Hi, we need a waiter robot for our rental fleet: a human-shaped figure with one tray that drives from the kitchen to the table by itself, speaks to the guest, and goes home when it's touched. Restaurants and event halls hire by the week. So it'll be bumped by chairs, splashed, and loaded into vans by people who've never seen one before. Make 300 a year, at a middle price: it has to earn its keep, but it also has to look good in a dining room.

It carries 12 kg and works a 12-hour shift on one charge, at 0.7 m/s or better, on 24 V like everything else on our service benches. The tray takes our 240 x 330 mm serving mats flat, between 0.8 and 1.05 m above the floor. It must pass aisles of 700 mm and turn on the spot in a 1.1 m circle. Keep it under 1.7 m tall and under 45 kg, so that two people can lift it. Floors are level and indoors, with ordinary tile joints. We lay a loop of 30 mm magnetic strip at each site, with 125 kHz tag cards at the tables, and it has to work with those. It must stop for people in its way, and it needs an emergency stop to ISO 13850 that standing staff can reach. The depot must be able to change a battery without taking the body apart.

The maker is a sheet-metal shop that also does small-lot plastics. They have no glass-fibre lay-up, and there's no budget for injection tools.

## Design

The awkward part of this job is balance. A guest can only reach the tray if it stands out in front of the body, and 12 kg out there wants to tip a tall, narrow machine on its face. The 700 mm aisle limits the base. I take a round hem of 580 mm, which leaves 60 mm each side for chair legs and steering error.

**Standing up with a full tray**

The tray's middle is 261 mm ahead of the body's axis. For turning on the spot, the two drive wheels belong on that axis. If I put them at the back, 180 mm behind it, with castors only in front, the tray's front corner would sweep a circle of almost 1.3 m, which is over the limit. With the wheels in the middle the corner sweeps a radius of 478 mm, or a 0.96 m circle.

Four 50 mm castors surround the wheels, on a radius of 231 mm. The front pair stands 208 mm ahead of the axle and the rear pair stands wider. Six wheels on a rigid frame would leave the drive wheels hanging at the first dip. So each drive sits on a steel swing arm, pivoted 90 mm ahead of the axle and pressed down by a spring. The spring gives about 39 N (1.55 N/mm x 25 mm). Its lever is 135 mm against the wheel's 90 mm, so that makes 58 N at the tyre, and the arm's own weight brings it to about 75 N. Five degrees of swing let the wheel drop 8 mm into a dip. Upward, the bump buffer stops it at 2.6 degrees, or 4 mm.

For energy I compare lithium with lead-acid. Lithium would save about 8 kg, but that weight is useful low down behind the axle. I estimate the laden centre of mass 42 mm ahead of the axle. With 8 kg less at the battery position it moves to about 76 mm, and a quarter of the margin to the front castors is gone. Two 12 V, 20 Ah lead-acid blocks it is: 12 kg and 480 Wh.

**Pulling and braking**

Laden, it weighs 50 kg. Starting at 0.5 m/s² takes 25 N, and rolling takes about 15 N (3% of 490 N). That is 40 N in all, or 1.5 N m per wheel at a 75 mm radius. The bought 42 mm planetary motors give 2.7 N m rated, 72 N for the pair. At 102 rpm it does 0.8 m/s, and they turn 110 rpm without load. The two tyres carry 150 N at rest, and the arms' pivots, 62 mm up, add 72 x 62 / 90 = 50 N while they pull, so rated thrust needs a friction of 0.36. That holds on dry tile, but a wet floor will slip sooner.

I don't hang the wheel on the gearbox shaft. Two 6901 bearings in an aluminium housing carry a 12 mm axle, and the motor only supplies torque.

**The tray hangs on steel, not on the figure**

The payload's moment about the mast is 118 N x 0.259 m = 31 N m; I use 35 N m to include tray and arms. A bracket straight from the mast to the tray would be shortest, but at that height it would pierce the waist joint, which has to slide, as explained below. So the load goes through the arms. A 20 x 20 x 1.5 mm steel tube is bent inside each arm and bolted to a crossbar on the mast. At half the moment each, the section at the lower shoulder screw sees about 31 MPa. The tubes also carry the leads to the touch panels.

The mast is 25 x 25 x 2 mm. Strength is no issue at 29 MPa, where S235 yields at 235 MPa, but drinks notice lean: 35 N m over 800 mm bends it by about half a degree. A 20 x 1.5 mm tube would lean 1.3 degrees.

**A skin that grows**

The shells are large, closed and curved. Injection tools and lay-up are ruled out, and formed halves would show a seam. Rotational moulding makes each in one piece at 300 a year. I choose PA6 at 3 mm because paint and adhesive hold on it once it's sanded and primed; polyethylene, the usual choice, bonds badly. The process wants even walls and rounded edges, and the inside face strays by about 0.5 mm, so bores that fit are milled afterwards.

Nylon takes up damp. At 0.6%, the 870 mm skirt grows about 5 mm and the steel mast doesn't. So I fix the skirt at the hem only. At the waist, six notches in its flange slide on 10 mm spacers, which leaves 7 mm of rise above the 3 mm flange. Torso and head ride up with it, still centred on the mast. The hem screws float 3.5 mm every way for moulding scatter.

Most of the rest suits the maker's trade: laser-cut and bent sheet, welded tube and turned pillars. The hatch and tray are formed ABS.

**What it senses, and how it stops**

A magnetic sensor for the strip hangs 22 mm above the floor, with a tag reader behind it. Four ultrasonic probes look forward from the skirt at 330 mm, and an infrared sensor looks out under the tray. The stop button stands on the right shoulder blade, 1,090 mm up, on a yellow ring 41 mm across: the white shell alone would lack the background that ISO 13850 asks for. The button drops a relay that cuts the motors' supply and puts a braking resistor across them. I estimate 0.35 m to a standstill laden, still to be tested. There is no holding brake.

**Building it and keeping it hired out**

The base is finished first, with power and main boards on the lower deck and drivers above, and it runs on the bench from a 24 V supply, with the sockets for main switch and stop button bridged. The figure is built on its mast, then lowered over a pointed pilot that finds the mast's bore. Two M6 screws, reached through the rear hatch, clamp the lap joint. With 35 N m prying over 17 mm, each takes about 1 kN. Six hem screws and four plugs finish it. One loom climbs the back of the mast, with latching plugs at the neck, shoulders and wrists.

For a battery change, four screws free the hatch and two wing screws free the strap. Each block then lifts 145 mm to the sill and comes out upright: 167 mm of battery through a 172 mm doorway.

**Check against the brief**

- 12 kg: met for strength, as the arms' tubes see about 31 and the mast 29 of 235 MPa. Met for standing balance: the centre of mass is 42 mm ahead of the axle, and the front castors' wheels, when they trail, 185 mm.
- 12 hours: to be tested. The batteries allow 40 W at most; I estimate a mean of 27 W (10 W of electronics, and 43 W of drive for 40% of the time).
- Speed: met, 0.7 m/s with the cap below; the motors' rating allows 0.8 m/s. 24 V: met.
- Serving mat of 240 x 330 mm: met, with 273 x 372 mm flat between the screw heads. Tray floor at 910 mm: met, between 800 and 1,050 mm.
- Aisle: met, 580 of 700 mm. Turning circle: met, 0.96 of 1.1 m.
- Height: met, 1,520 of 1,700 mm. Mass: met, 38 of 45 kg.
- Strip and tags: sensors fitted, reading to be tested. Tile joints and splashes: to be tested.
- Stopping for people: missed for feet and small children below the probes' view; above that, to be tested. Emergency stop: its reach (1,090 mm, where ISO 13850 allows 600 to 1,700 mm) and its yellow background are met, its stopping distance is to be tested, and the relay circuit's safety level, at least PL c, is to be worked out and tested.
- Battery change without taking the body apart: met.
- Speech, and going home at a touch: voice player, loudspeaker and touch sensors fitted, their working to be tested.
- Chair bumps: to be tested, on the skirt's bonded nut plates and for toppling.
- Loading into vans: not shown. The model has no handholds or lifting marks yet, and needs them where the steel can take the weight.
- Price: not costed; parts, moulds and labour have to be added up before release.

The weak spots follow from my choices. Braking can't tip it, because the tyres slip first. But if the front castors stop dead at 0.8 m/s with a full tray, I estimate 8.6 J left against the 9.2 J that topples it. That is a thin margin, so the track must be clear and the floor level. The controller also caps it at 0.7 m/s, which leaves 8.6 x (0.7 / 0.8)² = 6.6 J, still to be proved against a sill. Empty, about 23 N at the shoulder lifts the castors on one side (223 N x 0.12 m over 1.17 m), and it rocks until the outer drive wheel, 80 mm further out, meets its bump buffer. With 8 mm of rise, as in the droop, that would take 5.7 degrees. The bump buffers are therefore 12 mm thick, which leaves 4 mm, or 2.9 degrees. The travel left for tile joints and the push that topples it have to be tested. Nothing looks backwards and there's no bumper, so it runs its loop forwards only. Feet and small children can be below the probes' view, and a contact strip would stop it too late, with up to 0.35 m still to roll. A second row of probes, low in the hem, must see them in time. I still have to work out the height and tilt at which they see a shoe and not the floor, and the way of their leads: the clips round the skirt are full with four, and the main board has only one socket for probes. Their view and the force of a touch have to be tested. And the arm shells are bonded round their tubes, so a cracked forearm means a new arm.

The model that follows doesn't have the lower row of probes yet. That holds up its release, and so do the tests against a sill and of the push that topples it, because somebody could get hurt.

design.py (build123d, millimetres) builds the pieces and their assembly, and ends with product, the parts list, where each made piece names the folder of its shop programs. Its other words: bodies: what moves as one, the first standing still; joins: how the copies of a body hold; joints: a tree, each at 0 in the pose drawn; flexible: thin and springy; stops: copies that meet at the end of a range; rolls: how it runs on the floor; springs: their two ends; cables: drawn only; order: each copy with the way it comes from, and how far; show: about six seconds of the product at work; along: threaded on before the wire is fixed; carries: the load of its use; yearly: how many are made in a year; spec: the ratings, loads, sizes and flows of such a product; drives: what moves each axis; tools: tool points with their payload; tolerances: datums, sizes and fits that matter, by piece. Part 1 of 4:

FILE: design.py
"""Restaurant waiter robot: a bell skirt on two sprung drive wheels, and a rigid figure that holds one tray. It faces -x."""
import functools
import math

from build123d import *


SIDES = (-1, 1)  # left, right
CLEAR = {3: 3.4, 4: 4.5, 5: 5.5, 6: 6.6, 8: 9}  # clearance holes, ISO 273
PITCH = {3: 0.5, 4: 0.7, 5: 0.8, 6: 1, 8: 1.25}
CLINCH = {3: (4.2, 6.3, 1.5), 4: (5.4, 7.9, 2), 5: (6.4, 8.7, 2), 6: (8.7, 11, 4)}  # clinch nuts: hole, body, height
DRILL_POINT = math.tan(math.radians(31))

# ---------------------------------------------------------------- sizes of the skin
WALL = 3
BOND = 0.15  # glue line
SEAM = 0.6  # gap round hatch, face frame and upper arms

HEM_R, HEM_Z, WAIST_Z, WAIST_R = 290, 30, 850, 97.5
HEM_EDGE, HEM_BORE = 6, 569  # the hem is rounded under, so that its cut edge faces inward
# The skirt is upright from the hem to the knee; radius and height from there up
SKIRT = [(HEM_R, 130), (288, 170), (281, 215), (266, 280), (241, 380), (186, 575), (151, 695), (101, 865)]
COLLAR_R, COLLAR_TOP, COLLAR_BORE = 94, 900, 140  # spigot and flange inside the belt
WAIST_PCD, WAIST_BOLTS, WAIST_TURN = 160, 6, 30
# The nylon skirt grows with damp and warmth. It is fixed at the hem only; its notched flange slides up on spacers, which centre it on the mast
WAIST_SPACER, WAIST_SPACER_L = (12, 6.4), 10  # outside and bore
NOTCH_W, NOTCH_DEPTH = 12.5, 17
PROBE_Z, PROBE_ANGLES, PROBE_D = 330, (142.5, 167.5, 192.5, 217.5), 19
SOCKET_Z, SOCKET_ANGLE, SOCKET_HOLE = 166, -12, 12.2
SPEAKER_Z, GRILLE_HOLE, GRILLE_PITCH, GRILLE_RINGS = 690, 3, 10, 3
HATCH_Z, HATCH_W, HATCH_H, HATCH_R = 316, 232, 180, 10
HATCH_T, LEDGE_T, LEDGE_LAP, HATCH_SCREWS = 2.8, 2.65, 15, (210, 158)
DOORWAY = (216, 172, 32)  # width, height and corners of the ledge's opening: a battery passes it upright
WELL_Z, WELL_X, WELL_W, WELL_H, WELL_R, WELL_T, WELL_DRAFT = 330, 228, 80, 60, 16, 3, 8  # sunk field for the main switch
SWITCH_HOLE = 23
STOP_Y, STOP_Z, STOP_HOLE = 98, 1090, 22.5  # the stop button stands proud of the right shoulder blade, at a height that ISO 13850 allows
BOSS_R, BOSS_PROUD, BOSS_H, BOSS_SLOPE = 21, 1, 12, 40  # its moulded flat
YELLOW_D, YELLOW_T = 41, 1  # the ring between flat and button, its yellow background

BELT_H, BEAD_H, BEAD_R_LOW, BEAD_R_HIGH, BELT_FLOOR_R, INSERT_T = 62, 17, 107.5, 103.5, 101.5, 1
BELT_SCREW_ANGLES = (45, 135, 225, 315)

NECK_X, NECK_Z, NECK_R, SPIGOT_H = 3, 1296, 49, 20
# Rows of the sculpted shells: height, front, back, half width, place of the widest line, fullness in front and behind. Widths
TORSO = [(WAIST_Z - 10, -WAIST_R, WAIST_R, WAIST_R, 0, 2, 2), (880, -WAIST_R, WAIST_R, WAIST_R, 0, 2, 2), (900, -WAIST_R, WAIST_R, WAIST_R, 0, 2, 2),
         (920, -WAIST_R, WAIST_R, WAIST_R, 0, 2, 2), (970, -98, 99, 102, 0, 2.1, 2.1), (1030, -99, 102, 111, 0, 2.25, 2.2), (1078, -103, 106, 119, -1, 2.4, 2.3),
         (1108, -114, 108, 125, -2, 2.5, 2.3), (1146, -131, 110, 132, -2, 2.6, 2.3), (1175, -123, 110, 135, -2, 2.5, 2.3),
         (1204, -101, 106, 134, -2, 2.4, 2.3), (1228, -79, 97, 126, -1, 2.3, 2.3), (1246, -63, 85, 102, 1, 2.1, 2.1), (1260, -53, 73, 73, 3, 2, 2),
         (1276, -47, 60, 55, 3, 2, 2), (NECK_Z, NECK_X - NECK_R, NECK_X + NECK_R, NECK_R, NECK_X, 2, 2), (1312, NECK_X - NECK_R, NECK_X + NECK_R, NECK_R, NECK_X, 2, 2)]
HEAD = [(1286, NECK_X - NECK_R, NECK_X + NECK_R, NECK_R, NECK_X, 2, 2), (NECK_Z, NECK_X - NECK_R, NECK_X + NECK_R, NECK_R, NECK_X, 2, 2),
        (1305, -47, 52, NECK_R, 3, 2, 2), (1313, -55, 52, 50, 0, 2, 2), (1319, -73, 52, 53, -7, 2, 2), (1328, -91, 52, 61, -15, 2, 2), (1345, -105, 56, 77, -21, 2.1, 2),
        (1364, -114, 73, 91, -21, 2.1, 2), (1392, -121, 89, 101, -19, 2.1, 2), (1422, -123, 94, 101, -19, 2.1, 2), (1451, -119, 89, 93, -17, 2.1, 2),
        (1477, -104, 76, 78, -14, 2, 2), (1501, -71, 54, 55, -8, 2, 2), (1515, -36, 26, 29, -5, 2, 2), (1520, -8, 0, 4, -4, 2, 2)]
FACE_X, FACE_Z, FACE_H, FACE_LEAN, FACE_R, FACE_T, FACE_PROUD = -60, 1410, 98, 7, 11, 2, 1.5
FACE_BORDER, FACE_END, FACE_SCREW_X = 10, 4, -65  # the border is wider at its ends, where the screws sit
FACE_LEDGE, FACE_SEAT = 6, 3
DISPLAY_R, DISPLAY_T, DISPLAY_H, DISPLAY_ARC = 87, 3, 60, 84
LAMP_X, LAMP_Z, LAMP_Y, LAMP_D, LENS_D, LAMP_HOLE = -19, 1406, 97.5, 68, 50, 56

SHOULDER_X, SHOULDER_Y, SHOULDER_Z, SHOULDER_R = -2, 175, 1174, 72
PAD_Y, PAD_HOLE, PAD_GAP = 128, 76, 1  # flat between torso and shoulder cap, and the way of the shoulder bar
CAP_FLAT = SHOULDER_Y - PAD_Y - PAD_GAP
CAP_BARB, CAP_PLAY, CAP_NOTCH = 0.7, 0.2, (15, 22)  # the cap snaps over the shoulder bar; the leads pass above it
CAP_MOUTH_Z, CAP_STRIP, CAP_RELIEF, CAP_RELIEF_Z = -18, 4, (64, 7), -15  # each barb sits on a strip that springs aside
GROOVE_X, GROOVE_R, GROOVE_DEEP = 14, 6, 2
ARM_Y, ARM_TOP, ARM_TOP_R, ARM_LOW_R, ARM_LOW_X = 193, 1138, 40, 32, 5
ELBOW_TOP, ELBOW_FRONT, SLEEVE_IN = 921, -42, 6
WRIST_Z, FOREARM_R = 878, 28
UPPER_ARM = [(z, x - r, x + r, r, x, 2, 2) for z, x, r in (
    (905, ARM_LOW_X, ARM_LOW_R), (925, ARM_LOW_X, ARM_LOW_R), (1020, 5, 34), (1080, 3, 36), (1100, 1, 38), (1114, -1.5, 39.4),
    (1126, SHOULDER_X, ARM_TOP_R), (1146, SHOULDER_X, ARM_TOP_R))]
ELBOW = [(837, -3, 5, 4, 1, 2, 2), (839, -24, 20, 19, 0, 2.2, 2), (846, -44, 35, 32, 0, 3, 2), (862, -50, 47, 42, 1, 3.6, 2), (886, -52, 52, 46, 2, 3.6, 2),
         (908, -49, 49, 43, 3, 3.4, 2), (930, -42, 41, 36, 3, 3, 2)]
# The forearm's rows run forward: reach, underside and top from its axis, and so on
FOREARM = [(26, -FOREARM_R, FOREARM_R, FOREARM_R, 0, 2, 2), (48, -FOREARM_R, FOREARM_R, FOREARM_R, 0, 2, 2), (150, -28, 25, 27, -1, 2.1, 2.1),
           (240, -27, 18, 25, -4, 2.2, 2.2), (285, -28, 19, 30, -4, 2.3, 2.3), (322, -27, 20, 32, -4, 2.3, 2.3), (352, -22, 14, 25, -4, 2.1, 2.1),
           (367, -14, 6, 14, -4, 2, 2), (372, -6, -2, 3, -4, 2, 2)]

TRAY_X, TRAY_L, TRAY_W, TRAY_Z, TRAY_H, TRAY_T = -261, 320, 490, 907, 20, 2.8
TRAY_R, TRAY_RIM, TRAY_SLOPE = 24, 9, 35
TRAY_SCREW_X = (-303, -164)
PANEL_X, PANEL_Y, PANEL_Z, PANEL, PANEL_W, PANEL_T, PANEL_KEY, PANEL_SCREWS = -204, 253, 877, 86, 92, 9, 40, 60  # 86-series wall plate

BEAD_EDGE, INSERT_H, INSERT_ARC = 4, BELT_H - 2 * BEAD_H - 1, 359
# The inside of a moulding strays by 0.5, so bores that fit are milled to size; the play takes the shrink scatter of the moulded spigot in them
SIZING, NECK_PLAY, BELT_PLAY = 0.5, 0.7, 1
WAIST_BORE_R, NECK_BORE_R, ARM_BORE_R = (r - WALL + SIZING for r in (WAIST_R, NECK_R, ARM_TOP_R))
WAIST_BORE_L, NECK_BORE_L, ARM_DISC_T = COLLAR_TOP - WAIST_Z + 2, SPIGOT_H + 1, 5
SPIGOT_R, NECK_SCREW_ANGLES = NECK_BORE_R - NECK_PLAY, (-20, 20)
SHELL_SCREW, BELT_SCREW_L, NECK_SCREW_L, SHELL_PILOT, SHELL_CLEAR, SHELL_SINK = 3.5, 19, 13, 2.8, 3.8, 7  # ISO 7050 tapping screws in the shells
HATCH_INSERT_D, HATCH_INSERT_L, HATCH_SINK = 4, 6, 6.72  # the hatch is opened often: ISO 10642 M3 screws in brass inserts
BLOCK_D, BLOCK_FOOT, BLOCK_L = 10, 8, 9  # bonded behind the shells; the screws end inside them
TRAY_SCREWS = [(x, s * ARM_Y) for s in SIDES for x in TRAY_SCREW_X]
LEAD_X = -333  # the leads leave the mitts under the tray, by a hole that shows the mouth of the arm's tube
FOREARM_HOLES = [(TRAY_SCREW_X[0], 10.3), (TRAY_SCREW_X[1], 10.3), (LEAD_X, 22)]
SMALL_SCREW, SMALL_PILOT, SMALL_CLEAR = 2.2, 1.7, 2.5
CUP_L, CUP_PILOT_DEEP, CUP_HOLE, CUP_MOUTH, CUP_EDGE, CUP_RING = 15, 6, 36, 46, 1, 3
LENS_H = 6.5
LENS_R = ((LENS_D / 2) ** 2 + (LENS_H - CUP_RING) ** 2) / (2 * (LENS_H - CUP_RING))

# ---------------------------------------------------------------- sizes of what the skin hides
CHASSIS_R, CHASSIS_Z, CHASSIS_T = 281, 38, 2.5
FLOOR = CHASSIS_Z + CHASSIS_T
CHASSIS_WINDOWS = [(-68, 0, 44, 70), *((8, s * 62, 56, 90) for s in SIDES)]  # middle and size
WHEEL_SLOT, WHEEL_SLOT_Y = (154, 68), 211  # wide enough for the wheel to slide off its axle
SHEET = 2  # decks and brackets
# The castors stand as far out as the hem lets them swivel: the front pair reaches under the tray, the rear pair stands wide
CASTOR_R, CASTOR_ANGLES, CASTOR_ROOM = 231, (-154, 154, -38, 38), 102
BRIDGE_SPAN, BRIDGE_L, BRIDGE_W = 110, 140, 72
HEM_SCREW_R, HEM_BRACKETS, HEM_BRACKET_W, HEM_BRACKET_H = 268, 6, 30, 45
HEM_HOLE, HEM_WASHER = 12, (20, CLEAR[5], 3)  # each hem screw floats 3.5 every way, for the scatter of the moulded skirt

AXLE_Z, TRACK, WHEEL_W, RIM_R, GEARBOX_L = 75, 400, 35, 61, 50
MOTOR_Y, MOTOR_D, MOTOR_L, MOTOR_PILOT, MOTOR_PCD, MOTOR_SHAFT, MOTOR_FLAT = 150, 42, 131, 25, 32, 8, 3
HOUSING_L, HOUSING_BORE, FLANGE_D, FLANGE_T, FLANGE_PCD, PILOT_DEEP, KEY_HOLE = 41, 21, 62, 5, 52, 3, 5.5
AXLE_D, BEARING_D, BEARING_W, BEARING_GAP = 12, 24, 6, 5  # 6901 bearings on seats k6 and H7
AXLE_SEAT, AXLE_SEAT_BAND = AXLE_D + 0.007, [-0.006, 0.005]  # 12 k6: the inner rings turn under the load, so they sit tight
BEARING_AT = (HOUSING_L - 2 * BEARING_W - BEARING_GAP, HOUSING_L - BEARING_W)  # outward from the motor's face, as are the next
AXLE_FROM, AXLE_HEAD, AXLE_SOCKET, SET_SCREWS_AT, KEY_AT, HUB_END = 4, 18, 19, (11, 18.5), 56, 67
AXLE_SHOULDER, AXLE_SHOULDER_L = 15.6, 0.5  # touches the inner ring only
AXLE_TO, AXLE_THREAD = HUB_END - 0.5, 11
KEY_W, KEY_L, KEY_DEEP = 4, 16, 2.5  # DIN 6885 A
INNER_SPACER, OUTER_SPACER = (15, 12.1), (23.9, 21)  # outside and bore
PIVOT_X, PIVOT_Z, PIVOT_D, BUSH_D, BUSH_FLANGE, SIDE_PLAY, EAR_R, SWING = -90, 62, 10, 12, 1, 0.4, 14, 5  # a low pivot, so that traction lifts the frame little
ARM_T, ARM_IN, ARM_WEB_Z, ARM_TAIL, CHEEK_R = 3, 100, 110, 62, 33  # the swing arm
ARM_OUT = MOTOR_Y + ARM_T
ARM_MID = (ARM_IN + ARM_OUT) / 2
SUPPORT_W, SUPPORT_L, SUPPORT_SCREWS = ARM_OUT - ARM_IN + 2 * (BUSH_FLANGE + SIDE_PLAY + ARM_T), 52, 30
PIN_D, PIN_HEAD, PIN_L, PIN_GROOVE = PIVOT_D - 0.04, (14, 3), SUPPORT_W + 4, (9.6, 1.1, SUPPORT_W + SIDE_PLAY)  # groove for DIN 471
PIN_SEAT = PIVOT_D + 0.05  # pressed into the outer lug against turning; head and circlip keep it in
# Each spring gives 39 N, for 75 N on its wheel: the castors keep 60% of the weight, and stay down under the drives' rated torque, laden or empty
SPRING_X, SPRING_D, SPRING_WIRE, SPRING_FITTED, SPRING_FREE, SPRING_COILS = 45, 20, 2, 120, 145, 18
BUFFER_D, BUFFER_BORE, BUFFER_T, LIMIT_D, LIMIT_L, LIMIT_SLOT, GUIDE_D, GUIDE_SEAT_D = 14, 7.7, 6, 8, 40, 10, 14, 22
BUMP_T, BUMP_SWING = 12, 2.6  # thicker than the droop buffer, so that the outer wheel soon catches a sideways rock
GUIDE_Z = ARM_WEB_Z - ARM_T / 2 + LIMIT_L / 2
GUARD_T, GUARD_W, GUARD_X, GUARD_TOP, GUARD_SCREW_X = 1, 48, 84, 166, 96

# The batteries stand side by side in an open bay behind the hatch: with two wing screws and the strap off, each lifts to the sill and draws straight out
BATTERY, BATTERY_X, PAD_T, PAD_CLEAR, PAN_LIP = (181, 77, 167), 135, 5, 13, 20
POST_H, POST_GRID, STRAP_W, STRAP_LEG, STRAP_SCREWS = 40, (160, 70), 120, 28, 96
TOP_FOAM, SIDE_FOAM = (70, 25, 7), (60, 12, 2.8)  # foam of 10 and 4, squeezed 30%, takes up the blocks' scatter
STRAP_H = PAD_T + BATTERY[2] + TOP_FOAM[2]
PAN_Z = FLOOR + POST_H
BATTERY_Z = PAN_Z + SHEET + PAD_T
BATTERY_TOP = BATTERY_Z + BATTERY[2]
STRAP_Z = PAN_Z + SHEET + STRAP_H
PILLAR_D, PILLAR_GRID, PILLAR_H, PILLAR_THREAD = 14, (210, 260), (240, 85), 13
BATTERY_Y, PACK_W = (PILLAR_D + BATTERY[1]) / 2, PILLAR_D + 2 * BATTERY[1]  # the strap's posts keep a finger's gap between the blocks
DECK_X, DECK_L, DECK_W, DECK_LIP, GROMMET_HOLE = -20, 240, 300, 20, 30
BAY_X, BAY_W = 38, 184  # both decks are cut away over the batteries
DECK_Z = (FLOOR + PILLAR_H[0], FLOOR + sum(PILLAR_H) + SHEET)
DECK_TOP = tuple(z + SHEET for z in DECK_Z)
GROMMET_D, GROMMET_BORE, GROMMET_LIP, GROMMET_X, GROMMET_Y, WAIST_GROMMET_X = 37, 24, 2.2, -100, 20, 32
DECK_WINDOWS = ([(-20, 70, 29), (-22, 14, 72)], [(8, 88, 84)])  # for the stub in the lower deck and the mast in the upper: middle and size
MAST_X, MAST, MAST_WALL, PLATE = SHOULDER_X, 25, 2, 6
# The mast is lapped to a stub on the chassis, in line with the hatch. As the figure is lowered, a pointed pin finds the mast's bore before the plates meet
LAP_Z, LAP, LAP_SCREW_Y, LAP_SLOT, LAP_LAND, LAP_BEVEL, LAP_BEVEL_ANGLE = 345, (64, 44), 22, 10, 5, 3, 30
SHELF_Z, PILOT_D, PILOT_L, PILOT_CONE, PILOT_TIP = 312, 20, 94, 30, 4
LAP_X = MAST_X - MAST / 2 - PLATE
STUB_X, STUB_L = LAP_X - PLATE - MAST / 2, LAP_Z + LAP[1] / 2 - LAP_LAND - FLOOR - PLATE
FOOT_X, FOOT, FOOT_GRID = -68, (92, 78), (68, 54)
BAR_L, BAR_PLATE, BAR_GRID, ARM_SCREW_Z = 354, (68, 50), (48, 30), 20
MAST_LOW, MAST_TOP = LAP_Z - LAP[1] / 2 + LAP_LAND, SHOULDER_Z - MAST / 2 - 2 * PLATE
LUG_Y, WAIST_PLATE_D, WAIST_PLATE_Z, WAIST_VENT, WAIST_VENT_R = 30, 177, COLLAR_TOP - WALL - SHEET, 44, 46
WAIST_RING_Z = WAIST_PLATE_Z + SHEET + WAIST_SPACER_L
TIE_Z, TIE_W, TIE_T, LOOM_T = (590, 800, 1050), 4.8, 1.3, 4.5  # the loom is tied to the mast's back
CLIP_Z, CLIP_ANGLES, CLIP_ROOM = 385, (180, 125, 90, 50), (14, 4)  # the probes' leads run round the inside of the skirt to the hatch
SPEAKER_X, SPEAKER_FLANGE = -118, 0.8
TUBE, TUBE_WALL, TUBE_BEND, TUBE_TOP, TUBE_Z, TUBE_END, RIVET_HOLE, HEAD_HOLE = 20, 1.5, 60, 1208, 873, -320, 7, 11  # the arm's bone
CARRIER_X, CARRIER_LIP, CARRIER_T = (-350, -140), 22, 3
CARRIER_Z = TRAY_Z - CARRIER_T
PANEL_BODY, PANEL_BASE, PANEL_FLOOR, RANGER_Z, RANGER_SCREWS = (44, 30, 20), 5.5, 2, 892, 37
BAR_SENSOR_X, BAR_SENSOR_SCREWS = -164, 80
READER, READER_X, READER_SCREWS, READER_PLATE_T, READER_PLATE_SCREWS = (56, 76, 12), 112, 60, 3, 104
ROCKER_R, CROWN_X, CROWN_Z = 9.5, -4, 1511

BOARD_T, STANDOFF, STANDOFF_D, BOARD_HOLE, BOARD_EDGE, BOARD_CORNER = 1.6, 8, 4.2, 3.2, 5, 3
POWER_BOARD, DRIVER_BOARD, MAIN_BOARD, LAMP_BOARD_D = (120, 96), (76, 56), (120, 100), 54
POWER_AT, MAIN_AT, DRIVER_AT = (-55, -88), (-55, 90), [(-100, s * 74) for s in SIDES]  # the first two lie on the lower deck, in sight from the hatch
LAMP_BOARD_HOLE, LAMP_BOARD_HOLES = 2.7, [(s * 23, 0) for s in SIDES]
MODULE_AT, MODULE_SCREWS, BREAKER_AT, BREAKER_SCREWS = [(-11, s * 72) for s in SIDES], 82, (66, -104), 42
PLUG_H, PLUG_IN, LOOM_X, MOTOR_PEAK_A = 7, 12, 26, 5.2
# Upright sockets, from the middle of their board
POWER_PLUGS = {"left": (26, -30), "right": (13, -30), "main": (-54, 5)}
DRIVER_PLUGS = {"supply": (30, 0), "motor": (-30, -6), "signal": (3, -22)}
MAIN_PLUGS = {"left drive": (-30, -44), "power": (4, -44), "right drive": (-54, -18), "track": (-54, 10), "tags": (-54, 26), "voice": (-20, 44), "radio": (10, 44)}
# Sockets along the boards' rear edges: they face the hatch, and take all leads that are plugged after the figure is on
POWER_EDGE = {"battery": 29, "switch": 11, "charger": -4, "stop": -16}
MAIN_EDGE = {"loom": -26, "probes": 0}
PEG_D, PEG_BACK, PEGS_APART = 3, 4.6, 10.7  # Micro-Fit sockets: the loom's has two pegs in the board, the probes' one
# Latching plugs in the leads, so that head, torso, arms and tray are each wired by themselves
INLINE_PITCH, INLINE_L, INLINE_H, INLINE_HOLDER, SHOULDER_PLUG_Y, WRIST_PLUG_Y = 3, 25, 8, (6, 14, 1), 148, 135

# ---------------------------------------------------------------- sizes of catalogue units, from their data sheets
CASTOR_D = 50  # wheel diameter
CASTOR_W = 20  # tread width
CASTOR_H = 70  # total height, floor to plate top
CASTOR_PL = 60  # plate length
CASTOR_PW = 60  # plate width
CASTOR_PT = 2  # plate thickness
CASTOR_HX = 48  # bolt holes apart, along the plate's length
CASTOR_HY = 48  # bolt holes apart, along its width
CASTOR_HOLE = 6.2  # bolt hole
CASTOR_OFF = 23  # axle behind the swivel axis
CASTOR_HUB = 25  # hub length, between the fork's legs
CASTOR_AXLE = 6  # axle bolt
CASTOR_T = 2  # fork sheet thickness
CASTOR_RACE = 40  # diameter of the swivel bearing
CASTOR_RH = 8  # height of the swivel bearing

SPEAKER_W = 78  # frame's width, both ways
SPEAKER_DEEP = 34  # depth behind the flange
SPEAKER_CUT = 73  # cut-out
SPEAKER_PITCH = 63  # between the screw holes, both ways
SPEAKER_HOLE = 4  # screw hole
SPEAKER_TRAY = 20  # basket depth
SPEAKER_MAG = 50  # magnet diameter
SPEAKER_MAG_T = 8  # magnet thickness
SPEAKER_MAG_ID = 22  # magnet's hole
SPEAKER_PLATE = 3  # thickness of each steel plate at the magnet

SOCKET_PIN = 2.45  # centre pin
SOCKET_MOUTH = 6.3  # opening for the plug
SOCKET_FLANGE = 13.8  # flange diameter
SOCKET_FLANGE_H = 2  # flange height
SOCKET_NECK = 12  # major diameter of the neck's thread
SOCKET_FLATS = 11  # across the neck's two flats
SOCKET_LEN = 14  # neck length behind the panel's front
SOCKET_DEEP = 10  # depth that the plug enters
SOCKET_PANEL = 2  # panel thickness as drawn
SOCKET_NUT = 14  # nut, across flats
SOCKET_NUT_H = 4.3  # nut height
SOCKET_TAGS = [[0, 0], [0, -4], [0, 4]]  # solder tags, as [x, y]: centre pin, sleeve, switch
SOCKET_TAG = [2.2, 0.4, 4.5]  # tag: width, thickness, length

STOP_D = 22  # threaded body in the hole
STOP_COLLAR = 29.5  # collar diameter
STOP_COLLAR_H = 11  # collar height
STOP_HEAD = 30  # mushroom head diameter
STOP_HEAD_H = 19  # head height
STOP_RISE = 39  # head's top above the panel, without a key
STOP_TRAVEL = 5  # travel to the latch
STOP_KEY_D = 0  # lock barrel in the head, 0 for twist release
STOP_PANEL = 2  # panel thickness that it is drawn for
STOP_MAX_PANEL = 5  # thickest panel
STOP_NUT = 29  # fixing ring diameter
STOP_NUT_H = 6  # fixing ring height
STOP_DEEP = 47  # depth behind the panel's front, without solder tabs
STOP_BLOCK_W = 10  # width of one contact block
STOP_BLOCK_L = 38  # length of the contact blocks
STOP_BLOCKS = 1  # contact blocks side by side
STOP_SCREW = 5.5  # head of a terminal screw, turned from behind (0: solder tabs)
STOP_TERM_W = 0  # solder tab's width (0: screw terminals)
STOP_TERM_T = 0  # solder tab's thickness
STOP_TERM_L = 0  # solder tab's length


# ---------------------------------------------------------------- helpers
BOTTOM, TOP = (Align.CENTER, Align.CENTER, Align.MIN), (Align.CENTER, Align.CENTER, Align.MAX)
CUT = Mode.SUBTRACT


def faired(rows):
    """A smooth curve through the rows: a function from 0..1 to a row."""
    steps = [math.hypot(b[0] - a[0], max(abs(v - u) for u, v in zip(a[1:4], b[1:4]))) for a, b in zip(rows, rows[1:])]
    rates = [[(v - u) / h for u, v in zip(a, b)] for a, b, h in zip(rows, rows[1:], steps)]
    slopes = [*rates, rates[-1]]
    for k in [*range(1, len(steps))] * 20:
        g, h = steps[k - 1], steps[k]
        slopes[k] = [(h * (3 * p - a) + g * (3 * q - b)) / (2 * (g + h)) if p or q else 0 for p, q, a, b in zip(rates[k - 1], rates[k], slopes[k - 1], slopes[k + 1])]

    def row(v):
        s, k = v * sum(steps), 0
        while k < len(steps) - 1 and s > steps[k]:
            s, k = s - steps[k], k + 1
        t, h = s / steps[k], steps[k]
        return [(1 + 2 * t) * (1 - t) ** 2 * a + t * (1 - t) ** 2 * h * p + t * t * (3 - 2 * t) * b + t * t * (t - 1) * h * q
                for a, b, p, q in zip(rows[k], rows[k + 1], slopes[k], slopes[k + 1])]
    return row


def sculpted(rows, depth=0.0, rings=36, spokes=32):
    """The body lofted along z through the rows, or the one that lies depth under its surface."""
    row = faired(rows)

    def point(turn, v):
        z, front, back, half, widest, *fullness = row(v)
        c, s = math.cos(turn), math.sin(turn)
        n = fullness[c > 0]
        r = (abs(c) ** n + abs(s) ** n) ** (-1 / n)
        return Vector(widest + r * c * (back - widest if c > 0 else widest - front), r * s * half, z)

    def sunk(turn, v):
        outward = (point(turn + 0.01, v) - point(turn - 0.01, v)).cross(point(turn, v + 0.002) - point(turn, v - 0.002))
        return point(turn, v) - outward.normalized() * depth

    sections = []
    for k in range(rings + 1):
        ring = [sunk(math.tau * i / spokes, k / rings) for i in range(spokes)]
        if k in (0, rings):
            ring = [Vector(p.X, p.Y, sum(q.Z for q in ring) / spokes) for p in ring]
        sections.append(Wire([Edge.make_spline(ring, periodic=True, parameters=list(range(spokes + 1)))]))
    return Solid.make_loft(sections)


def between(x=(-2000, 2000), y=(-2000, 2000), z=(-2000, 2000)):
    """All that lies between these planes: it trims a lofted body to its flats."""
    return Solid.make_box(x[1] - x[0], y[1] - y[0], z[1] - z[0], Plane((x[0], y[0], z[0])))


def facing(at, way):
    """A place whose z points that way, with its x level."""
    level = Vector(0, 0, 1).cross(Vector(way))
    return Plane(at, x_dir=level if level.length > 1e-6 else (1, 0, 0), z_dir=way).location


def polar(r, angle, z=0.0):
    return Vector(r * math.cos(math.radians(angle)), r * math.sin(math.radians(angle)), z)


def grid(dx, dy, x=0.0, y=0.0):
    return [(x + i * dx / 2, y + j * dy / 2) for i in SIDES for j in SIDES]


def under(x, y, z):
    """The place of something that is fitted from below."""
    return Pos(x, y, z) * Rot(180, 0, 0)


def bent(t, *points):
    """The section of a sheet t thick, bent along this middle line with an inside radius of t."""
    line = [Vector(p) for p in points]
    lefts = [(b - a).normalized().rotate(Axis.Z, 90) for a, b in zip(line, line[1:])]
    mitres = [(a + b) / (1 + a.dot(b)) * t / 2 for a, b in zip(lefts[:1] + lefts, lefts + lefts[-1:])]
    with BuildSketch() as section:
        Polygon(*[p - m for p, m in zip(line, mitres)], *[p + m for p, m in zip(line, mitres)][::-1], align=None)
        for p, m, a, b in zip(line[1:], mitres[1:], lefts, lefts[1:]):
            inward = m * math.copysign(1, a.cross(b).Z)
            fillet(section.vertices().sort_by_distance(p + inward)[0], t)
            fillet(section.vertices().sort_by_distance(p - inward)[0], 2 * t)
    return section.sketch


def tapped_hole(size, depth):
    """A blind thread down from z = 0, with the core hole and drill point under it."""
    core, floor = (size - PITCH[size]) / 2, -depth - 3 * PITCH[size]
    with BuildPart() as hole:
        with BuildSketch(Plane.XZ):
            Polygon((0, 0), (0, floor - core * DRILL_POINT), (core, floor), (core, -depth), (size / 2, -depth), (size / 2, 0), align=None)
        revolve(axis=Axis.Z)
    return hole.part


# ---------------------------------------------------------------- skirt
@functools.cache
def skirt_line(depth=0.0):
    """The bell's line from the knee to past the waist, as radius and height, depth under the skin."""
    line = Edge.make_spline([Vector(p) for p in SKIRT], tangents=[Vector(0, 1), Vector(SKIRT[-1]) - Vector(SKIRT[-2])])
    if depth:
        spots = [k / 24 for k in range(25)]
        line = Edge.make_spline([line @ t + (line % t).rotate(Axis.Z, 90) * depth for t in spots], tangents=[line % 0, line % 1])
    return line


def skirt_spot(z, depth=0.0):
    """How far along that line the height z lies."""
    line, t = skirt_line(depth), 0.5
    for _ in range(8):
        t += (z - (line @ t).Y) / line.length
    return t


def on_skirt(z, angle=0.0, y=0.0):
    """The place on the skirt at that height and bearing, y to the side of it; its z points outward."""
    at, up = skirt_line() @ skirt_spot(z), skirt_line() % skirt_spot(z)
    angle += math.degrees(math.asin(y / at.X))
    return facing(polar(at.X, angle, z), polar(up.Y, angle, -up.X))


@functools.cache
def skirt_body(depth=0.0):
    """The solid bell with its collar, depth under the skin."""
    low, shoulder, top, collar = HEM_Z + depth, WAIST_Z - depth, COLLAR_TOP - depth, COLLAR_R - depth
    side = skirt_line(depth).trim(0, skirt_spot(shoulder, depth))
    with BuildPart() as bell:
        with BuildSketch(Plane.YZ) as half:
            with BuildLine():
                add(side)
                Polyline(side @ 1, (collar, shoulder), (collar, top), (0, top), (0, low), (HEM_R - depth, low), side @ 0)
            make_face()
            fillet(half.vertices().sort_by_distance((collar, top))[0], 4.5 - 0.75 * depth)
            fillet(half.vertices().sort_by_distance((collar, shoulder))[0], 0.3 + depth)
            if depth:  # the melt gathers behind the shoulder's edge
                fillet(half.vertices().sort_by_distance(side @ 1)[0], 1.5 * min(depth, WALL))
            fillet(half.vertices().sort_by_distance((HEM_R - depth, low))[0], HEM_EDGE - min(depth, WALL))
        revolve(axis=Axis.Z)
    return bell.part


def rear_prism(width, height, corner):
    with BuildPart() as prism:
        with BuildSketch(Plane.YZ.offset(HEM_R / 2)):
            with Locations((0, HATCH_Z)):
                RectangleRounded(width, height, corner)
        extrude(amount=HEM_R)
    return prism.part


def hatch_prism(grow):
    return rear_prism(HATCH_W + 2 * grow, HATCH_H + 2 * grow, HATCH_R + grow)


PROBES = [on_skirt(PROBE_Z, angle) for angle in PROBE_ANGLES]
SOCKET, SWITCH = on_skirt(SOCKET_Z, SOCKET_ANGLE), facing((WELL_X, 0, WELL_Z), (1, 0, 0))
GRILLE = [on_skirt(SPEAKER_Z + p.Y, 180, p.X) for ring in range(GRILLE_RINGS + 1)
          for p in [polar(ring * GRILLE_PITCH, 60 * k / max(ring, 1)) for k in range(max(6 * ring, 1))]]
HATCH_FIXINGS = [on_skirt(z, 0, y) for y, z in grid(*HATCH_SCREWS, 0, HATCH_Z)]
HATCH_SCREW_SEATS = [p * Pos(0, 0, HATCH_T - WALL - BOND) for p in HATCH_FIXINGS]
BELT_FIXINGS = [facing(polar(BELT_FLOOR_R, a, WAIST_Z + BELT_H / 2), polar(1, a)) for a in BELT_SCREW_ANGLES]
WAIST_HOLES = [polar(WAIST_PCD / 2, WAIST_TURN + 360 * k / WAIST_BOLTS) for k in range(WAIST_BOLTS)]
FIXTURE_HOLES = [polar(WAIST_PCD / 2, 360 * k / WAIST_BOLTS) for k in range(WAIST_BOLTS)]  # the skirt is held by them while its hem is opened
NECK_FIXINGS = [facing(polar(NECK_R, a, NECK_Z + SPIGOT_H / 2) + (NECK_X, 0, 0), polar(1, a)) for a in NECK_SCREW_ANGLES]


def waist_notches():
    """They run outward from the flange's bore, so that the collar can grow across as well."""
    with BuildSketch(Plane.XY.offset(COLLAR_TOP)) as notches:
        with PolarLocations(COLLAR_BORE / 2, WAIST_BOLTS, WAIST_TURN):
            SlotOverall(2 * NOTCH_DEPTH, NOTCH_W)
    return notches.sketch


def make_skirt():
    form, room, opening, notches = skirt_body(), skirt_body(WALL), hatch_prism(0), waist_notches()
    with BuildPart() as skirt:
        add(form)
        add([room, opening], mode=CUT)
        with Locations((0, 0, HEM_Z)):
            Hole(HEM_BORE / 2, HEM_EDGE)
        with Locations((0, 0, COLLAR_TOP)):
            Hole(COLLAR_BORE / 2, 2 * WALL)
            with Locations(*FIXTURE_HOLES):
                Hole(CLEAR[6] / 2, 2 * WALL)
        extrude(notches, amount=-2 * WALL, mode=CUT)
        for places, d in ((PROBES, PROBE_D), ([SOCKET], SOCKET_HOLE), (GRILLE, GRILLE_HOLE), (BELT_FIXINGS, SHELL_PILOT)):
            with Locations(*places):
                Hole(d / 2, 14)
    return skirt.part


def make_hatch_ledge():
    """A frame bonded behind the skirt's opening: the hatch is screwed onto it."""
    face, back = skirt_body(WALL + BOND), skirt_body(WALL + BOND + LEDGE_T)
    outline, opening = Solid.from_bounding_box(hatch_prism(LEDGE_LAP).bounding_box()), rear_prism(*DOORWAY)
    with BuildPart() as ledge:
        add(((face & outline) - back).transform_geometry(Matrix()))
        add(opening, mode=CUT)
        with Locations(*HATCH_FIXINGS):
            Hole(HATCH_INSERT_D / 2, 10)
    return ledge.part


def well(grow):
    """The sunk field of the hatch, with its draft and rounded floor."""
    spread = grow * math.tan(math.radians(45 - WELL_DRAFT / 2))
    with BuildPart() as field:
        with BuildSketch(Plane.YZ.offset(WELL_X - grow)):
            with Locations((0, WELL_Z)):
                RectangleRounded(WELL_W + 2 * spread, WELL_H + 2 * spread, WELL_R + spread)
        extrude(amount=70, taper=-WELL_DRAFT)
        fillet(field.faces().sort_by(Axis.X)[0].edges(), 4 + grow)
    return field.part


def hatch_form(depth):
    """All that lies depth under the hatch's face."""
    bell, field, blank = skirt_body(WALL + BOND - HATCH_T + depth), well(depth * WELL_T / HATCH_T), hatch_prism(25)
    with BuildPart() as form:
        add(bell)
        add(blank, mode=Mode.INTERSECT)
        add(field, mode=CUT)
        fillet([e for f in form.faces() for w in f.inner_wires() for e in w.edges()], 6 - depth)
    return form.part


def make_hatch():
    face, back, outline = hatch_form(0), hatch_form(HATCH_T), hatch_prism(-SEAM)
    with BuildPart() as hatch:
        add(face & outline & between(x=(HEM_R / 2 + 5, HEM_R)))
        add(back, mode=CUT)
        with Locations(SWITCH):
            Hole(SWITCH_HOLE / 2, 5)
        with Locations(*HATCH_SCREW_SEATS):
            CounterSinkHole(CLEAR[3] / 2, HATCH_SINK / 2, 5, 90)
    return hatch.part


def make_block(bore):
    with BuildPart() as block:
        Cylinder(BLOCK_D / 2, BLOCK_L, align=BOTTOM)
        chamfer(block.edges().group_by(Axis.Z)[0], (BLOCK_D - BLOCK_FOOT) / 2)
        Hole(bore / 2)
    return block.part


def make_screw_block():
    return make_block(SHELL_PILOT)


def make_insert_block():
    return make_block(HATCH_INSERT_D)


def make_face_block():
    return make_block(SMALL_PILOT)


def make_waist_ring():
    """Ties the spacers' tops together, and keeps the skirt's flange on them."""
    with BuildPart() as ring:
        Cylinder(WAIST_PLATE_D / 2, SHEET, align=BOTTOM)
        Hole(COLLAR_BORE / 2)
        with Locations(*WAIST_HOLES):
            Hole(CLEAR[6] / 2)
    return ring.part


def make_belt():
    """Covers the waist joint: two beads, and between them the channel for the screws and their cover strip."""
    bore = WAIST_R + BELT_PLAY
    with BuildPart() as belt:
        with BuildSketch(Plane.XZ) as half:
            Polygon((bore, 0), (BEAD_R_LOW, 0), (BEAD_R_LOW, BEAD_H), (BELT_FLOOR_R, BEAD_H), (BELT_FLOOR_R, BELT_H - BEAD_H),
                    (BEAD_R_HIGH, BELT_H - BEAD_H), (BEAD_R_HIGH, BELT_H), (bore, BELT_H), align=None)
            fillet([half.vertices().sort_by_distance(p)[0] for p in ((BEAD_R_LOW, 0), (BEAD_R_HIGH, BELT_H))], BEAD_EDGE)
        revolve(axis=Axis.Z)
        with Locations(*[Pos(0, 0, -WAIST_Z) * p for p in BELT_FIXINGS]):
            CounterSinkHole(SHELL_CLEAR / 2, SHELL_SINK / 2, 6, 90)
    return belt.part


def make_belt_strip():
    """Lies in the belt's channel and hides the waist screws."""
    with BuildPart() as strip:
        with BuildSketch(Plane.XZ):
            with Locations((BELT_FLOOR_R + INSERT_T / 2, 0)):
                Rectangle(INSERT_T, INSERT_H)
        revolve(axis=Axis.Z, revolution_arc=INSERT_ARC)
    return strip.part


# ---------------------------------------------------------------- torso and head
LAMPS = [facing((LAMP_X, s * LAMP_Y, LAMP_Z), (0, s, 0)) for s in SIDES]


@functools.cache
def torso_body(depth):
    return sculpted(TORSO, depth)


BOSS = facing(*torso_body(0).find_intersection_points(Axis((HEM_R, STOP_Y, STOP_Z), (-1, 0, 0)))[0]) * Pos(0, 0, BOSS_PROUD)
STOP = BOSS * Pos(0, 0, YELLOW_T)


def torso_form(depth=0.0, past=0.0):
    """The torso with its shoulder flats, neck spigot and the stop button's boss, depth under the skin; it runs past both open ends."""
    trunk = torso_body(depth) & between(y=(depth - PAD_Y, PAD_Y - depth), z=(WAIST_Z - past, NECK_Z - depth))
    slope = math.radians(BOSS_SLOPE)
    flat = BOSS_R - depth * math.tan(slope / 2)
    with BuildPart() as form:
        add(trunk)
        with Locations(BOSS * Pos(0, 0, -depth)):
            Cone(flat + BOSS_H / math.tan(slope), flat, BOSS_H, align=TOP)
        with Locations((NECK_X, 0, NECK_Z - depth)):
            Cylinder(SPIGOT_R - depth, SPIGOT_H + depth + past, align=BOTTOM)
            if depth:
                Cone(SPIGOT_R - depth / 2, SPIGOT_R - depth, depth / 2, align=BOTTOM)
    return form.part


def make_torso():
    form, room = torso_form(), torso_form(WALL, 5)
    with BuildPart() as torso:
        add(form)
        add(room, mode=CUT)
        with Locations(facing((SHOULDER_X, 0, SHOULDER_Z), (0, 1, 0))):
            Hole(PAD_HOLE / 2, 2 * PAD_Y)
        with Locations((0, 0, WAIST_Z)):
            Hole(WAIST_BORE_R, WAIST_BORE_L)
        with Locations(BOSS):
            Hole(STOP_HOLE / 2, 2 * WALL)
        with Locations(*BELT_FIXINGS):
            Hole(SHELL_CLEAR / 2, 12)
        with Locations(*NECK_FIXINGS):
            Hole(SHELL_PILOT / 2, 12)
    return torso.part


def make_stop_button_ring():
    """Lies under the stop button's collar, and is clamped by its nut."""
    return make_ring(YELLOW_D, STOP_HOLE, YELLOW_T)


def face_outline(inset, side=0.0):
    """The face as seen from the side, inset from its edge, and further in at its ends by side."""
    top, back, lean = FACE_H / 2 - inset, FACE_X - inset - side, math.tan(math.radians(FACE_LEAN))
    with BuildSketch(Plane.XZ) as outline:
        Polygon((-170, FACE_Z - top), (back - top * lean, FACE_Z - top), (back + top * lean, FACE_Z + top), (-170, FACE_Z + top), align=None)
        fillet(outline.vertices(), FACE_R)
    return outline.sketch.face()


def face_prism(inset, side=0.0):
    return Solid.extrude(Pos(0, -150, 0) * face_outline(inset, side), (0, 300, 0))


@functools.cache
def head_body(depth):
    return sculpted(HEAD, depth, rings=48)


@functools.cache
def face_fixings():
    hits = head_body(-FACE_PROUD).find_intersection_points(Axis((FACE_SCREW_X, -200, FACE_Z), (0, 1, 0)))
    return [facing(at, outward) for at, outward in hits]


def head_form(depth=0.0, past=0.0):
    """The head with a flat for each lamp, depth under the skin; it runs past its open neck."""
    return head_body(depth) & between(y=(depth - LAMP_Y, LAMP_Y - depth), z=(NECK_Z - past, 2000))


def make_head():
    form, room, opening = head_form(), head_form(WALL, 5), face_prism(FACE_LEDGE, FACE_END)
    with BuildPart() as head:
        add(form)
        add(room, mode=CUT)
        add(opening, mode=CUT)
        with Locations((NECK_X, 0, NECK_Z)):
            Hole(NECK_BORE_R, NECK_BORE_L)
        with Locations(*LAMPS):
            Hole(LAMP_HOLE / 2, 15)
        with Locations(*[place * Pos(0, 0, 1) for place in NECK_FIXINGS]):
            CounterSinkHole(SHELL_CLEAR / 2, SHELL_SINK / 2 + 1, 7, 90)
        with Locations(*face_fixings()):
            Hole(SMALL_PILOT / 2, 8)
    return head.part


def make_face_frame():
    """The black border, with a seat for the window and, behind it, a curved wall for the display."""
    skin, shell, sill = head_body(-FACE_PROUD), head_body(0), head_body(FACE_T + BOND - FACE_PROUD)
    border, plug, seat, pocket = face_prism(0), *[face_prism(i, FACE_END) for i in (FACE_LEDGE + SEAM, FACE_BORDER, FACE_BORDER + FACE_SEAT)]
    drum = Solid.make_cylinder(DISPLAY_R, 2 * FACE_H, Plane((LAMP_X, 0, FACE_Z - FACE_H)))
    with BuildPart() as frame:
        add(skin & border)
        for relief in (shell - plug, seat - sill, pocket - drum):
            add(relief, mode=CUT)
        with Locations((LAMP_X, 0, FACE_Z)):
            Cylinder(DISPLAY_R - 2.5, 2 * FACE_H, mode=CUT)
        with Locations(facing((LAMP_X - DISPLAY_R, 0, FACE_Z), (-1, 0, 0))):  # for the display's plug
            Hole(10, 6)
        with Locations(*face_fixings()):
            Hole(SMALL_CLEAR / 2, 3)
    return frame.part


def make_face_window():
    outline, face, back = face_prism(FACE_BORDER + SEAM / 2, FACE_END), head_body(-FACE_PROUD), head_body(FACE_T - FACE_PROUD)
    with BuildPart() as window:
        add(face & outline)
        add(back, mode=CUT)
    return window.part


def make_lamp_cup():
    """The ring round the lamp and its reflector. The board is screwed to its back, and is changed through the face opening."""
    rim, body, seat = LAMP_D / 2, LAMP_HOLE / 2 - BOND, LENS_D / 2 + BOND
    with BuildPart() as cup:
        with BuildSketch(Plane.XZ):
            Polygon((CUP_HOLE / 2, -CUP_L), (body - 0.5, -CUP_L), (body, 0.5 - CUP_L), (body, 0), (rim, 0), (rim, CUP_EDGE), (seat + 1, CUP_RING), (seat, CUP_RING),
                    (seat, 0), (CUP_MOUTH / 2, 0), align=None)
        revolve(axis=Axis.Z)
        with Locations(*[(x, y, -CUP_L) for x, y in LAMP_BOARD_HOLES]):
            Hole(SMALL_PILOT / 2, CUP_PILOT_DEEP)
    return cup.part


def make_lamp_lens():
    with BuildPart() as lens:
        with BuildSketch(Plane.XZ):
            with BuildLine():
                Polyline((0, LENS_H), (0, 0), (LENS_D / 2, 0), (LENS_D / 2, CUP_RING))
                RadiusArc((LENS_D / 2, CUP_RING), (0, LENS_H), -LENS_R)
            make_face()
        revolve(axis=Axis.Z)
    return lens.part


# ---------------------------------------------------------------- arms and tray
def shoulder_form(depth=0.0):
    """A ball about x with two grooves, and a flat toward the torso at +y."""
    groove = SHOULDER_R + GROOVE_R - GROOVE_DEEP
    with BuildPart() as ball:
        with BuildSketch():
            Circle(SHOULDER_R - depth)
            split(bisect_by=Plane.XZ, keep=Keep.BOTTOM)
            with Locations(*[(x, math.sqrt(groove ** 2 - x ** 2)) for x in (-GROOVE_X, GROOVE_X)]):
                Circle(GROOVE_R + depth, mode=CUT)
        revolve(axis=Axis.X)
        split(bisect_by=Plane.XZ.offset(depth - CAP_FLAT))
    return ball.part


def cap_openings():
    """Seen from the torso: the shoulder bar's way in, the throat between the barbs, the bar's seat, the notch for the leads, and the reliefs behind the barbs."""
    width = MAST + 2 * CAP_PLAY
    with BuildSketch(Plane.XZ) as mouth:
        with Locations((0, CAP_MOUTH_Z - SHOULDER_R / 2)):
            SlotCenterToCenter(SHOULDER_R, width, rotation=90)
    with BuildSketch(Plane.XZ) as throat:
        with Locations((0, CAP_MOUTH_Z / 2)):
            SlotCenterToCenter(-CAP_MOUTH_Z, MAST - 2 * CAP_BARB, rotation=90)
    with BuildSketch(Plane.XZ) as seat:
        RectangleRounded(width, width, 2 * MAST_WALL + CAP_PLAY)
    with BuildSketch(Plane.XZ) as notch:
        RectangleRounded(*CAP_NOTCH, 4.5, align=(Align.CENTER, Align.MIN))
    with BuildSketch(Plane.XZ) as reliefs:
        with Locations(*[(s * (width / 2 + CAP_STRIP + CAP_RELIEF[1] / 2), CAP_RELIEF_Z) for s in SIDES]):
            SlotOverall(*CAP_RELIEF, rotation=90)
    return mouth.sketch, throat.sketch, seat.sketch, notch.sketch, reliefs.sketch


def make_shoulder_cap():
    form, room, openings = shoulder_form(), shoulder_form(WALL), cap_openings()
    with BuildPart() as cap:
        add(form)
        add(room, mode=CUT)
        with Locations((0, SHOULDER_Y - ARM_Y, 0)):
            Cylinder(ARM_TOP_R + SEAM, SHOULDER_R, align=TOP, mode=CUT)
        for opening in openings:
            extrude(opening, -SHOULDER_R, mode=CUT)
    return cap.part


def make_upper_arm():
    with BuildPart() as arm:
        add(sculpted(UPPER_ARM, spokes=16) & between(z=(ELBOW_TOP - SLEEVE_IN, ARM_TOP)))
        add(sculpted(UPPER_ARM, WALL, spokes=16), mode=CUT)
        with Locations((SHOULDER_X, 0, ARM_TOP)):
            Hole(ARM_BORE_R, ARM_DISC_T)
    return arm.part


def make_arm_disc():
    """Bonded into the top of the upper arm and round its tube: a pull on arm or shoulder cap goes into the steel."""
    with BuildPart() as disc:
        with BuildSketch():
            Circle(ARM_BORE_R - BOND)
            RectangleRounded(TUBE + 2 * BOND, TUBE + 2 * BOND, 2 * TUBE_WALL, mode=CUT)
        extrude(amount=ARM_DISC_T)
    return disc.part


def elbow_form(depth=0.0):
    return sculpted(ELBOW, depth, rings=20) & between(x=(ELBOW_FRONT + depth, 100), z=(0, ELBOW_TOP - depth))


def make_elbow():
    with BuildPart() as elbow:
        add(elbow_form())
        add(elbow_form(WALL), mode=CUT)
        with Locations((ARM_LOW_X, 0, ELBOW_TOP)):
            Hole(ARM_LOW_R + BOND, SLEEVE_IN + 1)
        with Locations(facing((ELBOW_FRONT, 0, WRIST_Z), (-1, 0, 0))):
            Hole(FOREARM_R + BOND, SLEEVE_IN + 1)
    return elbow.part


def make_forearm():
    """Forearm and mitt in one, along z, with x up."""
    with BuildPart() as arm:
        add(sculpted(FOREARM, rings=48, spokes=24) & between(z=(-ELBOW_FRONT - SLEEVE_IN, 500)))
        add(sculpted(FOREARM, WALL, rings=48, spokes=24), mode=CUT)
        for x, d in FOREARM_HOLES:  # tray posts and sensor leads
            with Locations(facing((0, 0, -x), (1, 0, 0))):
                Cylinder(d / 2, 40, align=BOTTOM, mode=CUT)
    return arm.part


def tray_hollow(grow):
    """The room in the tray and above it; grow moves its surface into the sheet."""
    slope, floor = math.radians(TRAY_SLOPE), TRAY_T - grow
    inset = TRAY_RIM + (TRAY_H - TRAY_T) * math.tan(slope) - grow * math.tan(math.pi / 4 - slope / 2)
    with BuildPart() as room:
        with BuildSketch(Plane.XY.offset(floor)):
            RectangleRounded(TRAY_L - 2 * inset, TRAY_W - 2 * inset, TRAY_R + TRAY_RIM - inset)
        extrude(amount=TRAY_H - TRAY_T, taper=-TRAY_SLOPE)
        fillet(room.edges().group_by(Axis.Z)[0], 5 + grow)
        with Locations((0, 0, TRAY_H - grow)):
            Box(TRAY_L + 60, TRAY_W + 60, 10, align=BOTTOM)
        fillet([e for f in room.faces() for w in f.inner_wires() for e in w.edges()], 6 - grow)
    return room.part


def make_tray():
    below, over = tray_hollow(TRAY_T), tray_hollow(0)
    with BuildPart() as tray:
        with BuildSketch(Plane.XY.offset(-1)):
            RectangleRounded(TRAY_L, TRAY_W, TRAY_R)
        extrude(amount=TRAY_H + 2)
        add(below, mode=Mode.INTERSECT)
        add(over, mode=CUT)
        with Locations(*[(x - TRAY_X, y) for x, y in TRAY_SCREWS]):
            Hole(CLEAR[5] / 2)
    return tray.part


# ---------------------------------------------------------------- chassis
CASTORS = [tuple(polar(CASTOR_R, angle))[:2] for angle in CASTOR_ANGLES]
BRIDGES = [Rot(0, 0, angle) * Pos(CASTOR_R, 0) for angle in CASTOR_ANGLES]

CASTOR_HOLES = grid(CASTOR_HX, CASTOR_HY)
HEM_FIXINGS = [Rot(0, 0, 360 * k / HEM_BRACKETS) * Pos(HEM_SCREW_R, 0) for k in range(HEM_BRACKETS)]
PILLARS, POSTS, FOOT_HOLES = grid(*PILLAR_GRID, DECK_X), grid(*POST_GRID, BATTERY_X), grid(*FOOT_GRID, FOOT_X)
SUPPORT_HOLES = [(PIVOT_X + k * SUPPORT_SCREWS / 2, s * ARM_MID) for s in SIDES for k in SIDES]
GUARD_HOLES = grid(2 * GUARD_SCREW_X, TRACK)
SPRINGS = [(SPRING_X, s * ARM_MID) for s in SIDES]
BAR_SENSOR_HOLES = [(BAR_SENSOR_X, s * BAR_SENSOR_SCREWS / 2) for s in SIDES]
READER_PLATE_HOLES = [(READER_X, s * READER_PLATE_SCREWS / 2) for s in SIDES]


def make_chassis():
    with BuildPart() as chassis:
        with BuildSketch() as plate:
            Circle(CHASSIS_R)
            with Locations(*[bridge * Pos(CASTOR_ROOM / 2, 0) for bridge in BRIDGES]):
                SlotCenterToCenter(CASTOR_ROOM, CASTOR_ROOM, mode=CUT)
            fillet([v for v in plate.vertices() if abs(v.Y) > 1 and math.hypot(v.X, v.Y) > CHASSIS_R - 1], 3)
            with GridLocations(0, 2 * WHEEL_SLOT_Y, 1, 2):  # the wheels and their bearing housings dip through
                RectangleRounded(*WHEEL_SLOT, 10, mode=CUT)
            with GridLocations(0, 2 * MOTOR_Y + 36, 1, 2):
                RectangleRounded(84, 46, 5, mode=CUT)
            with Locations((READER_X, 0)):
                RectangleRounded(READER[0] + 10, READER[1] + 10, 5, mode=CUT)
            for x, y, *size in CHASSIS_WINDOWS:
                with Locations((x, y)):
                    RectangleRounded(*size, 15, mode=CUT)
            with Locations(*BAR_SENSOR_HOLES):  # slots, to centre the sensor on the track
                SlotCenterToCenter(6, CLEAR[4], rotation=90, mode=CUT)
            for places, d in ((PILLARS + POSTS + SUPPORT_HOLES, CLEAR[6]), (FOOT_HOLES, CLEAR[8]), (HEM_FIXINGS, HEM_HOLE),
                              (GUARD_HOLES + READER_PLATE_HOLES, CLINCH[4][0]), ([(BAR_SENSOR_X, 0)], 18)):
                with Locations(*places):
                    Circle(d / 2, mode=CUT)
        extrude(amount=CHASSIS_T)
    return chassis.part


def make_castor_bridge():
    low, high = SHEET / 2, CASTOR_H - FLOOR + SHEET / 2
    section = bent(SHEET, (-BRIDGE_L / 2, low), (-BRIDGE_SPAN / 2, low), (-BRIDGE_SPAN / 2, high), (BRIDGE_SPAN / 2, high), (BRIDGE_SPAN / 2, low), (BRIDGE_L / 2, low))
    with BuildPart() as bridge:
        extrude(Plane.YZ * section, BRIDGE_W / 2, both=True)
        with GridLocations(CASTOR_HX, CASTOR_HY, 2, 2):
            Hole(CLEAR[5] / 2)
    return bridge.part


def make_hem_bracket():
    """A nut plate. All six are bonded at once, with a gap-filling adhesive, on a jig ring that seats in the hem's bore and is clocked by the hatch opening."""
    wall = math.sqrt((HEM_R - WALL) ** 2 - (HEM_BRACKET_W / 2) ** 2) - HEM_SCREW_R - SHEET / 2
    section = bent(SHEET, (-11, SHEET / 2), (wall, SHEET / 2), (wall, HEM_BRACKET_H))
    with BuildPart() as bracket:
        extrude(Plane.XZ * section, HEM_BRACKET_W / 2, both=True)
        Hole(CLINCH[5][0] / 2)
    return bracket.part


def make_hem_washer():
    return make_ring(*HEM_WASHER)


def make_wheel_guard():
    top, corner = GUARD_TOP - FLOOR, 46
    half = [(GUARD_SCREW_X + 8, GUARD_T / 2), (GUARD_X, GUARD_T / 2), (GUARD_X, top - corner), (GUARD_X - corner, top)]
    section = bent(GUARD_T, *half, *[(-x, z) for x, z in half[::-1]])
    with BuildPart() as guard:
        extrude(Plane.XZ * section, GUARD_W / 2, both=True)
        with GridLocations(2 * GUARD_SCREW_X, 0, 2, 1):
            Hole(CLEAR[4] / 2)
    return guard.part


def make_reader_plate():
    with BuildPart() as plate:
        with BuildSketch():
            RectangleRounded(READER[0] + 26, READER_PLATE_SCREWS + 18, 6)
            Circle(6, mode=CUT)
            for apart in (READER_SCREWS, READER_PLATE_SCREWS):
                with GridLocations(0, apart, 1, 2):
                    Circle(CLEAR[4] / 2, mode=CUT)
        extrude(amount=READER_PLATE_T)
    return plate.part


# ---------------------------------------------------------------- drives
DRIVES = [facing((0, s * MOTOR_Y, AXLE_Z), (0, s, 0)) for s in SIDES]  # z runs outward from the motor's face, y up
MOTOR_HOLES, FLANGE_HOLES = ([polar(pcd / 2, 45 + 90 * k) for k in range(4)] for pcd in (MOTOR_PCD, FLANGE_PCD))


def make_swing_arm(side):
    """A channel over the gearbox: both cheeks turn on the pin, the outer one carries the drive, the web the spring."""
    front, web, shoulder, short = PIVOT_X - EAR_R, ARM_WEB_Z - ARM_T / 2, ARM_WEB_Z - 18, -MOTOR_D / 2 - 14
    section = bent(ARM_T, (ARM_IN + ARM_T / 2, 0), (ARM_IN + ARM_T / 2, web), (ARM_OUT - ARM_T / 2, web), (ARM_OUT - ARM_T / 2, 0))
    with BuildPart() as arm:
        extrude(Plane.YZ.offset(front) * section, ARM_TAIL - front)
        with BuildSketch(Plane.XZ) as cheek:
            Polygon((front, ARM_WEB_Z + 5), (front, PIVOT_Z - EAR_R), (4 - CHEEK_R, PIVOT_Z - EAR_R), (14 - CHEEK_R, AXLE_Z - CHEEK_R), (CHEEK_R - 6, AXLE_Z - CHEEK_R),
                    (ARM_TAIL, shoulder - 6), (ARM_TAIL, ARM_WEB_Z + 5), align=None)
            fillet([v for v in cheek.vertices() if v.Y < shoulder], EAR_R - 2)
        extrude(amount=-TRACK, mode=Mode.INTERSECT)
        add(between(x=(short, TRACK), y=(0, ARM_IN + 3 * ARM_T)), mode=CUT)  # the inner cheek ends before the motor
        with BuildSketch(Plane.XZ):
            with Locations((PIVOT_X, PIVOT_Z)):
                Circle(BUSH_D / 2)
            with Locations((0, AXLE_Z)):
                Circle(MOTOR_D / 2 + 0.1)
                with Locations(*FLANGE_HOLES):
                    Circle(CLEAR[4] / 2)
        extrude(amount=-TRACK, mode=CUT)
        with BuildSketch(Plane.XY.offset(ARM_WEB_Z)):
            with Locations((SPRING_X, ARM_MID)):
                SlotCenterToCenter(LIMIT_SLOT, LIMIT_D + 1)
        extrude(amount=-ARM_T, mode=CUT)
        if side < 0:
            mirror(about=Plane.XZ, mode=Mode.REPLACE)
    return arm.part


def make_left_swing_arm():
    return make_swing_arm(-1)


def make_right_swing_arm():
    return make_swing_arm(1)


def make_pivot_support():
    lug, eye = (SUPPORT_W - ARM_T) / 2, PIVOT_Z - FLOOR
    section = bent(ARM_T, (-lug, eye + EAR_R), (-lug, ARM_T / 2), (lug, ARM_T / 2), (lug, eye + EAR_R))
    with BuildPart() as support:
        extrude(Plane.YZ * section, SUPPORT_L / 2, both=True)
        fillet(support.edges().filter_by(Axis.Y).group_by(Axis.Z)[-1], 20)
        with Locations(facing((0, 0, eye), (0, 1, 0))):
            Hole(PIVOT_D / 2)
        with GridLocations(SUPPORT_SCREWS, 0, 2, 1):
            Hole(CLINCH[6][0] / 2)
    return support.part


def make_pivot_pin():
    groove_d, groove_w, groove_at = PIN_GROOVE
    with BuildPart() as pin:
        Cylinder(PIN_HEAD[0] / 2, PIN_HEAD[1], align=TOP)
        Cylinder(PIN_D / 2, PIN_L, align=BOTTOM)
        Cylinder(PIN_SEAT / 2, ARM_T, align=BOTTOM)
        chamfer(pin.edges().group_by(Axis.Z)[-1], 0.5)
        with BuildSketch(Plane.XY.offset(groove_at)):
            Circle(PIVOT_D)
            Circle(groove_d / 2, mode=CUT)
        extrude(amount=groove_w, mode=CUT)
    return pin.part
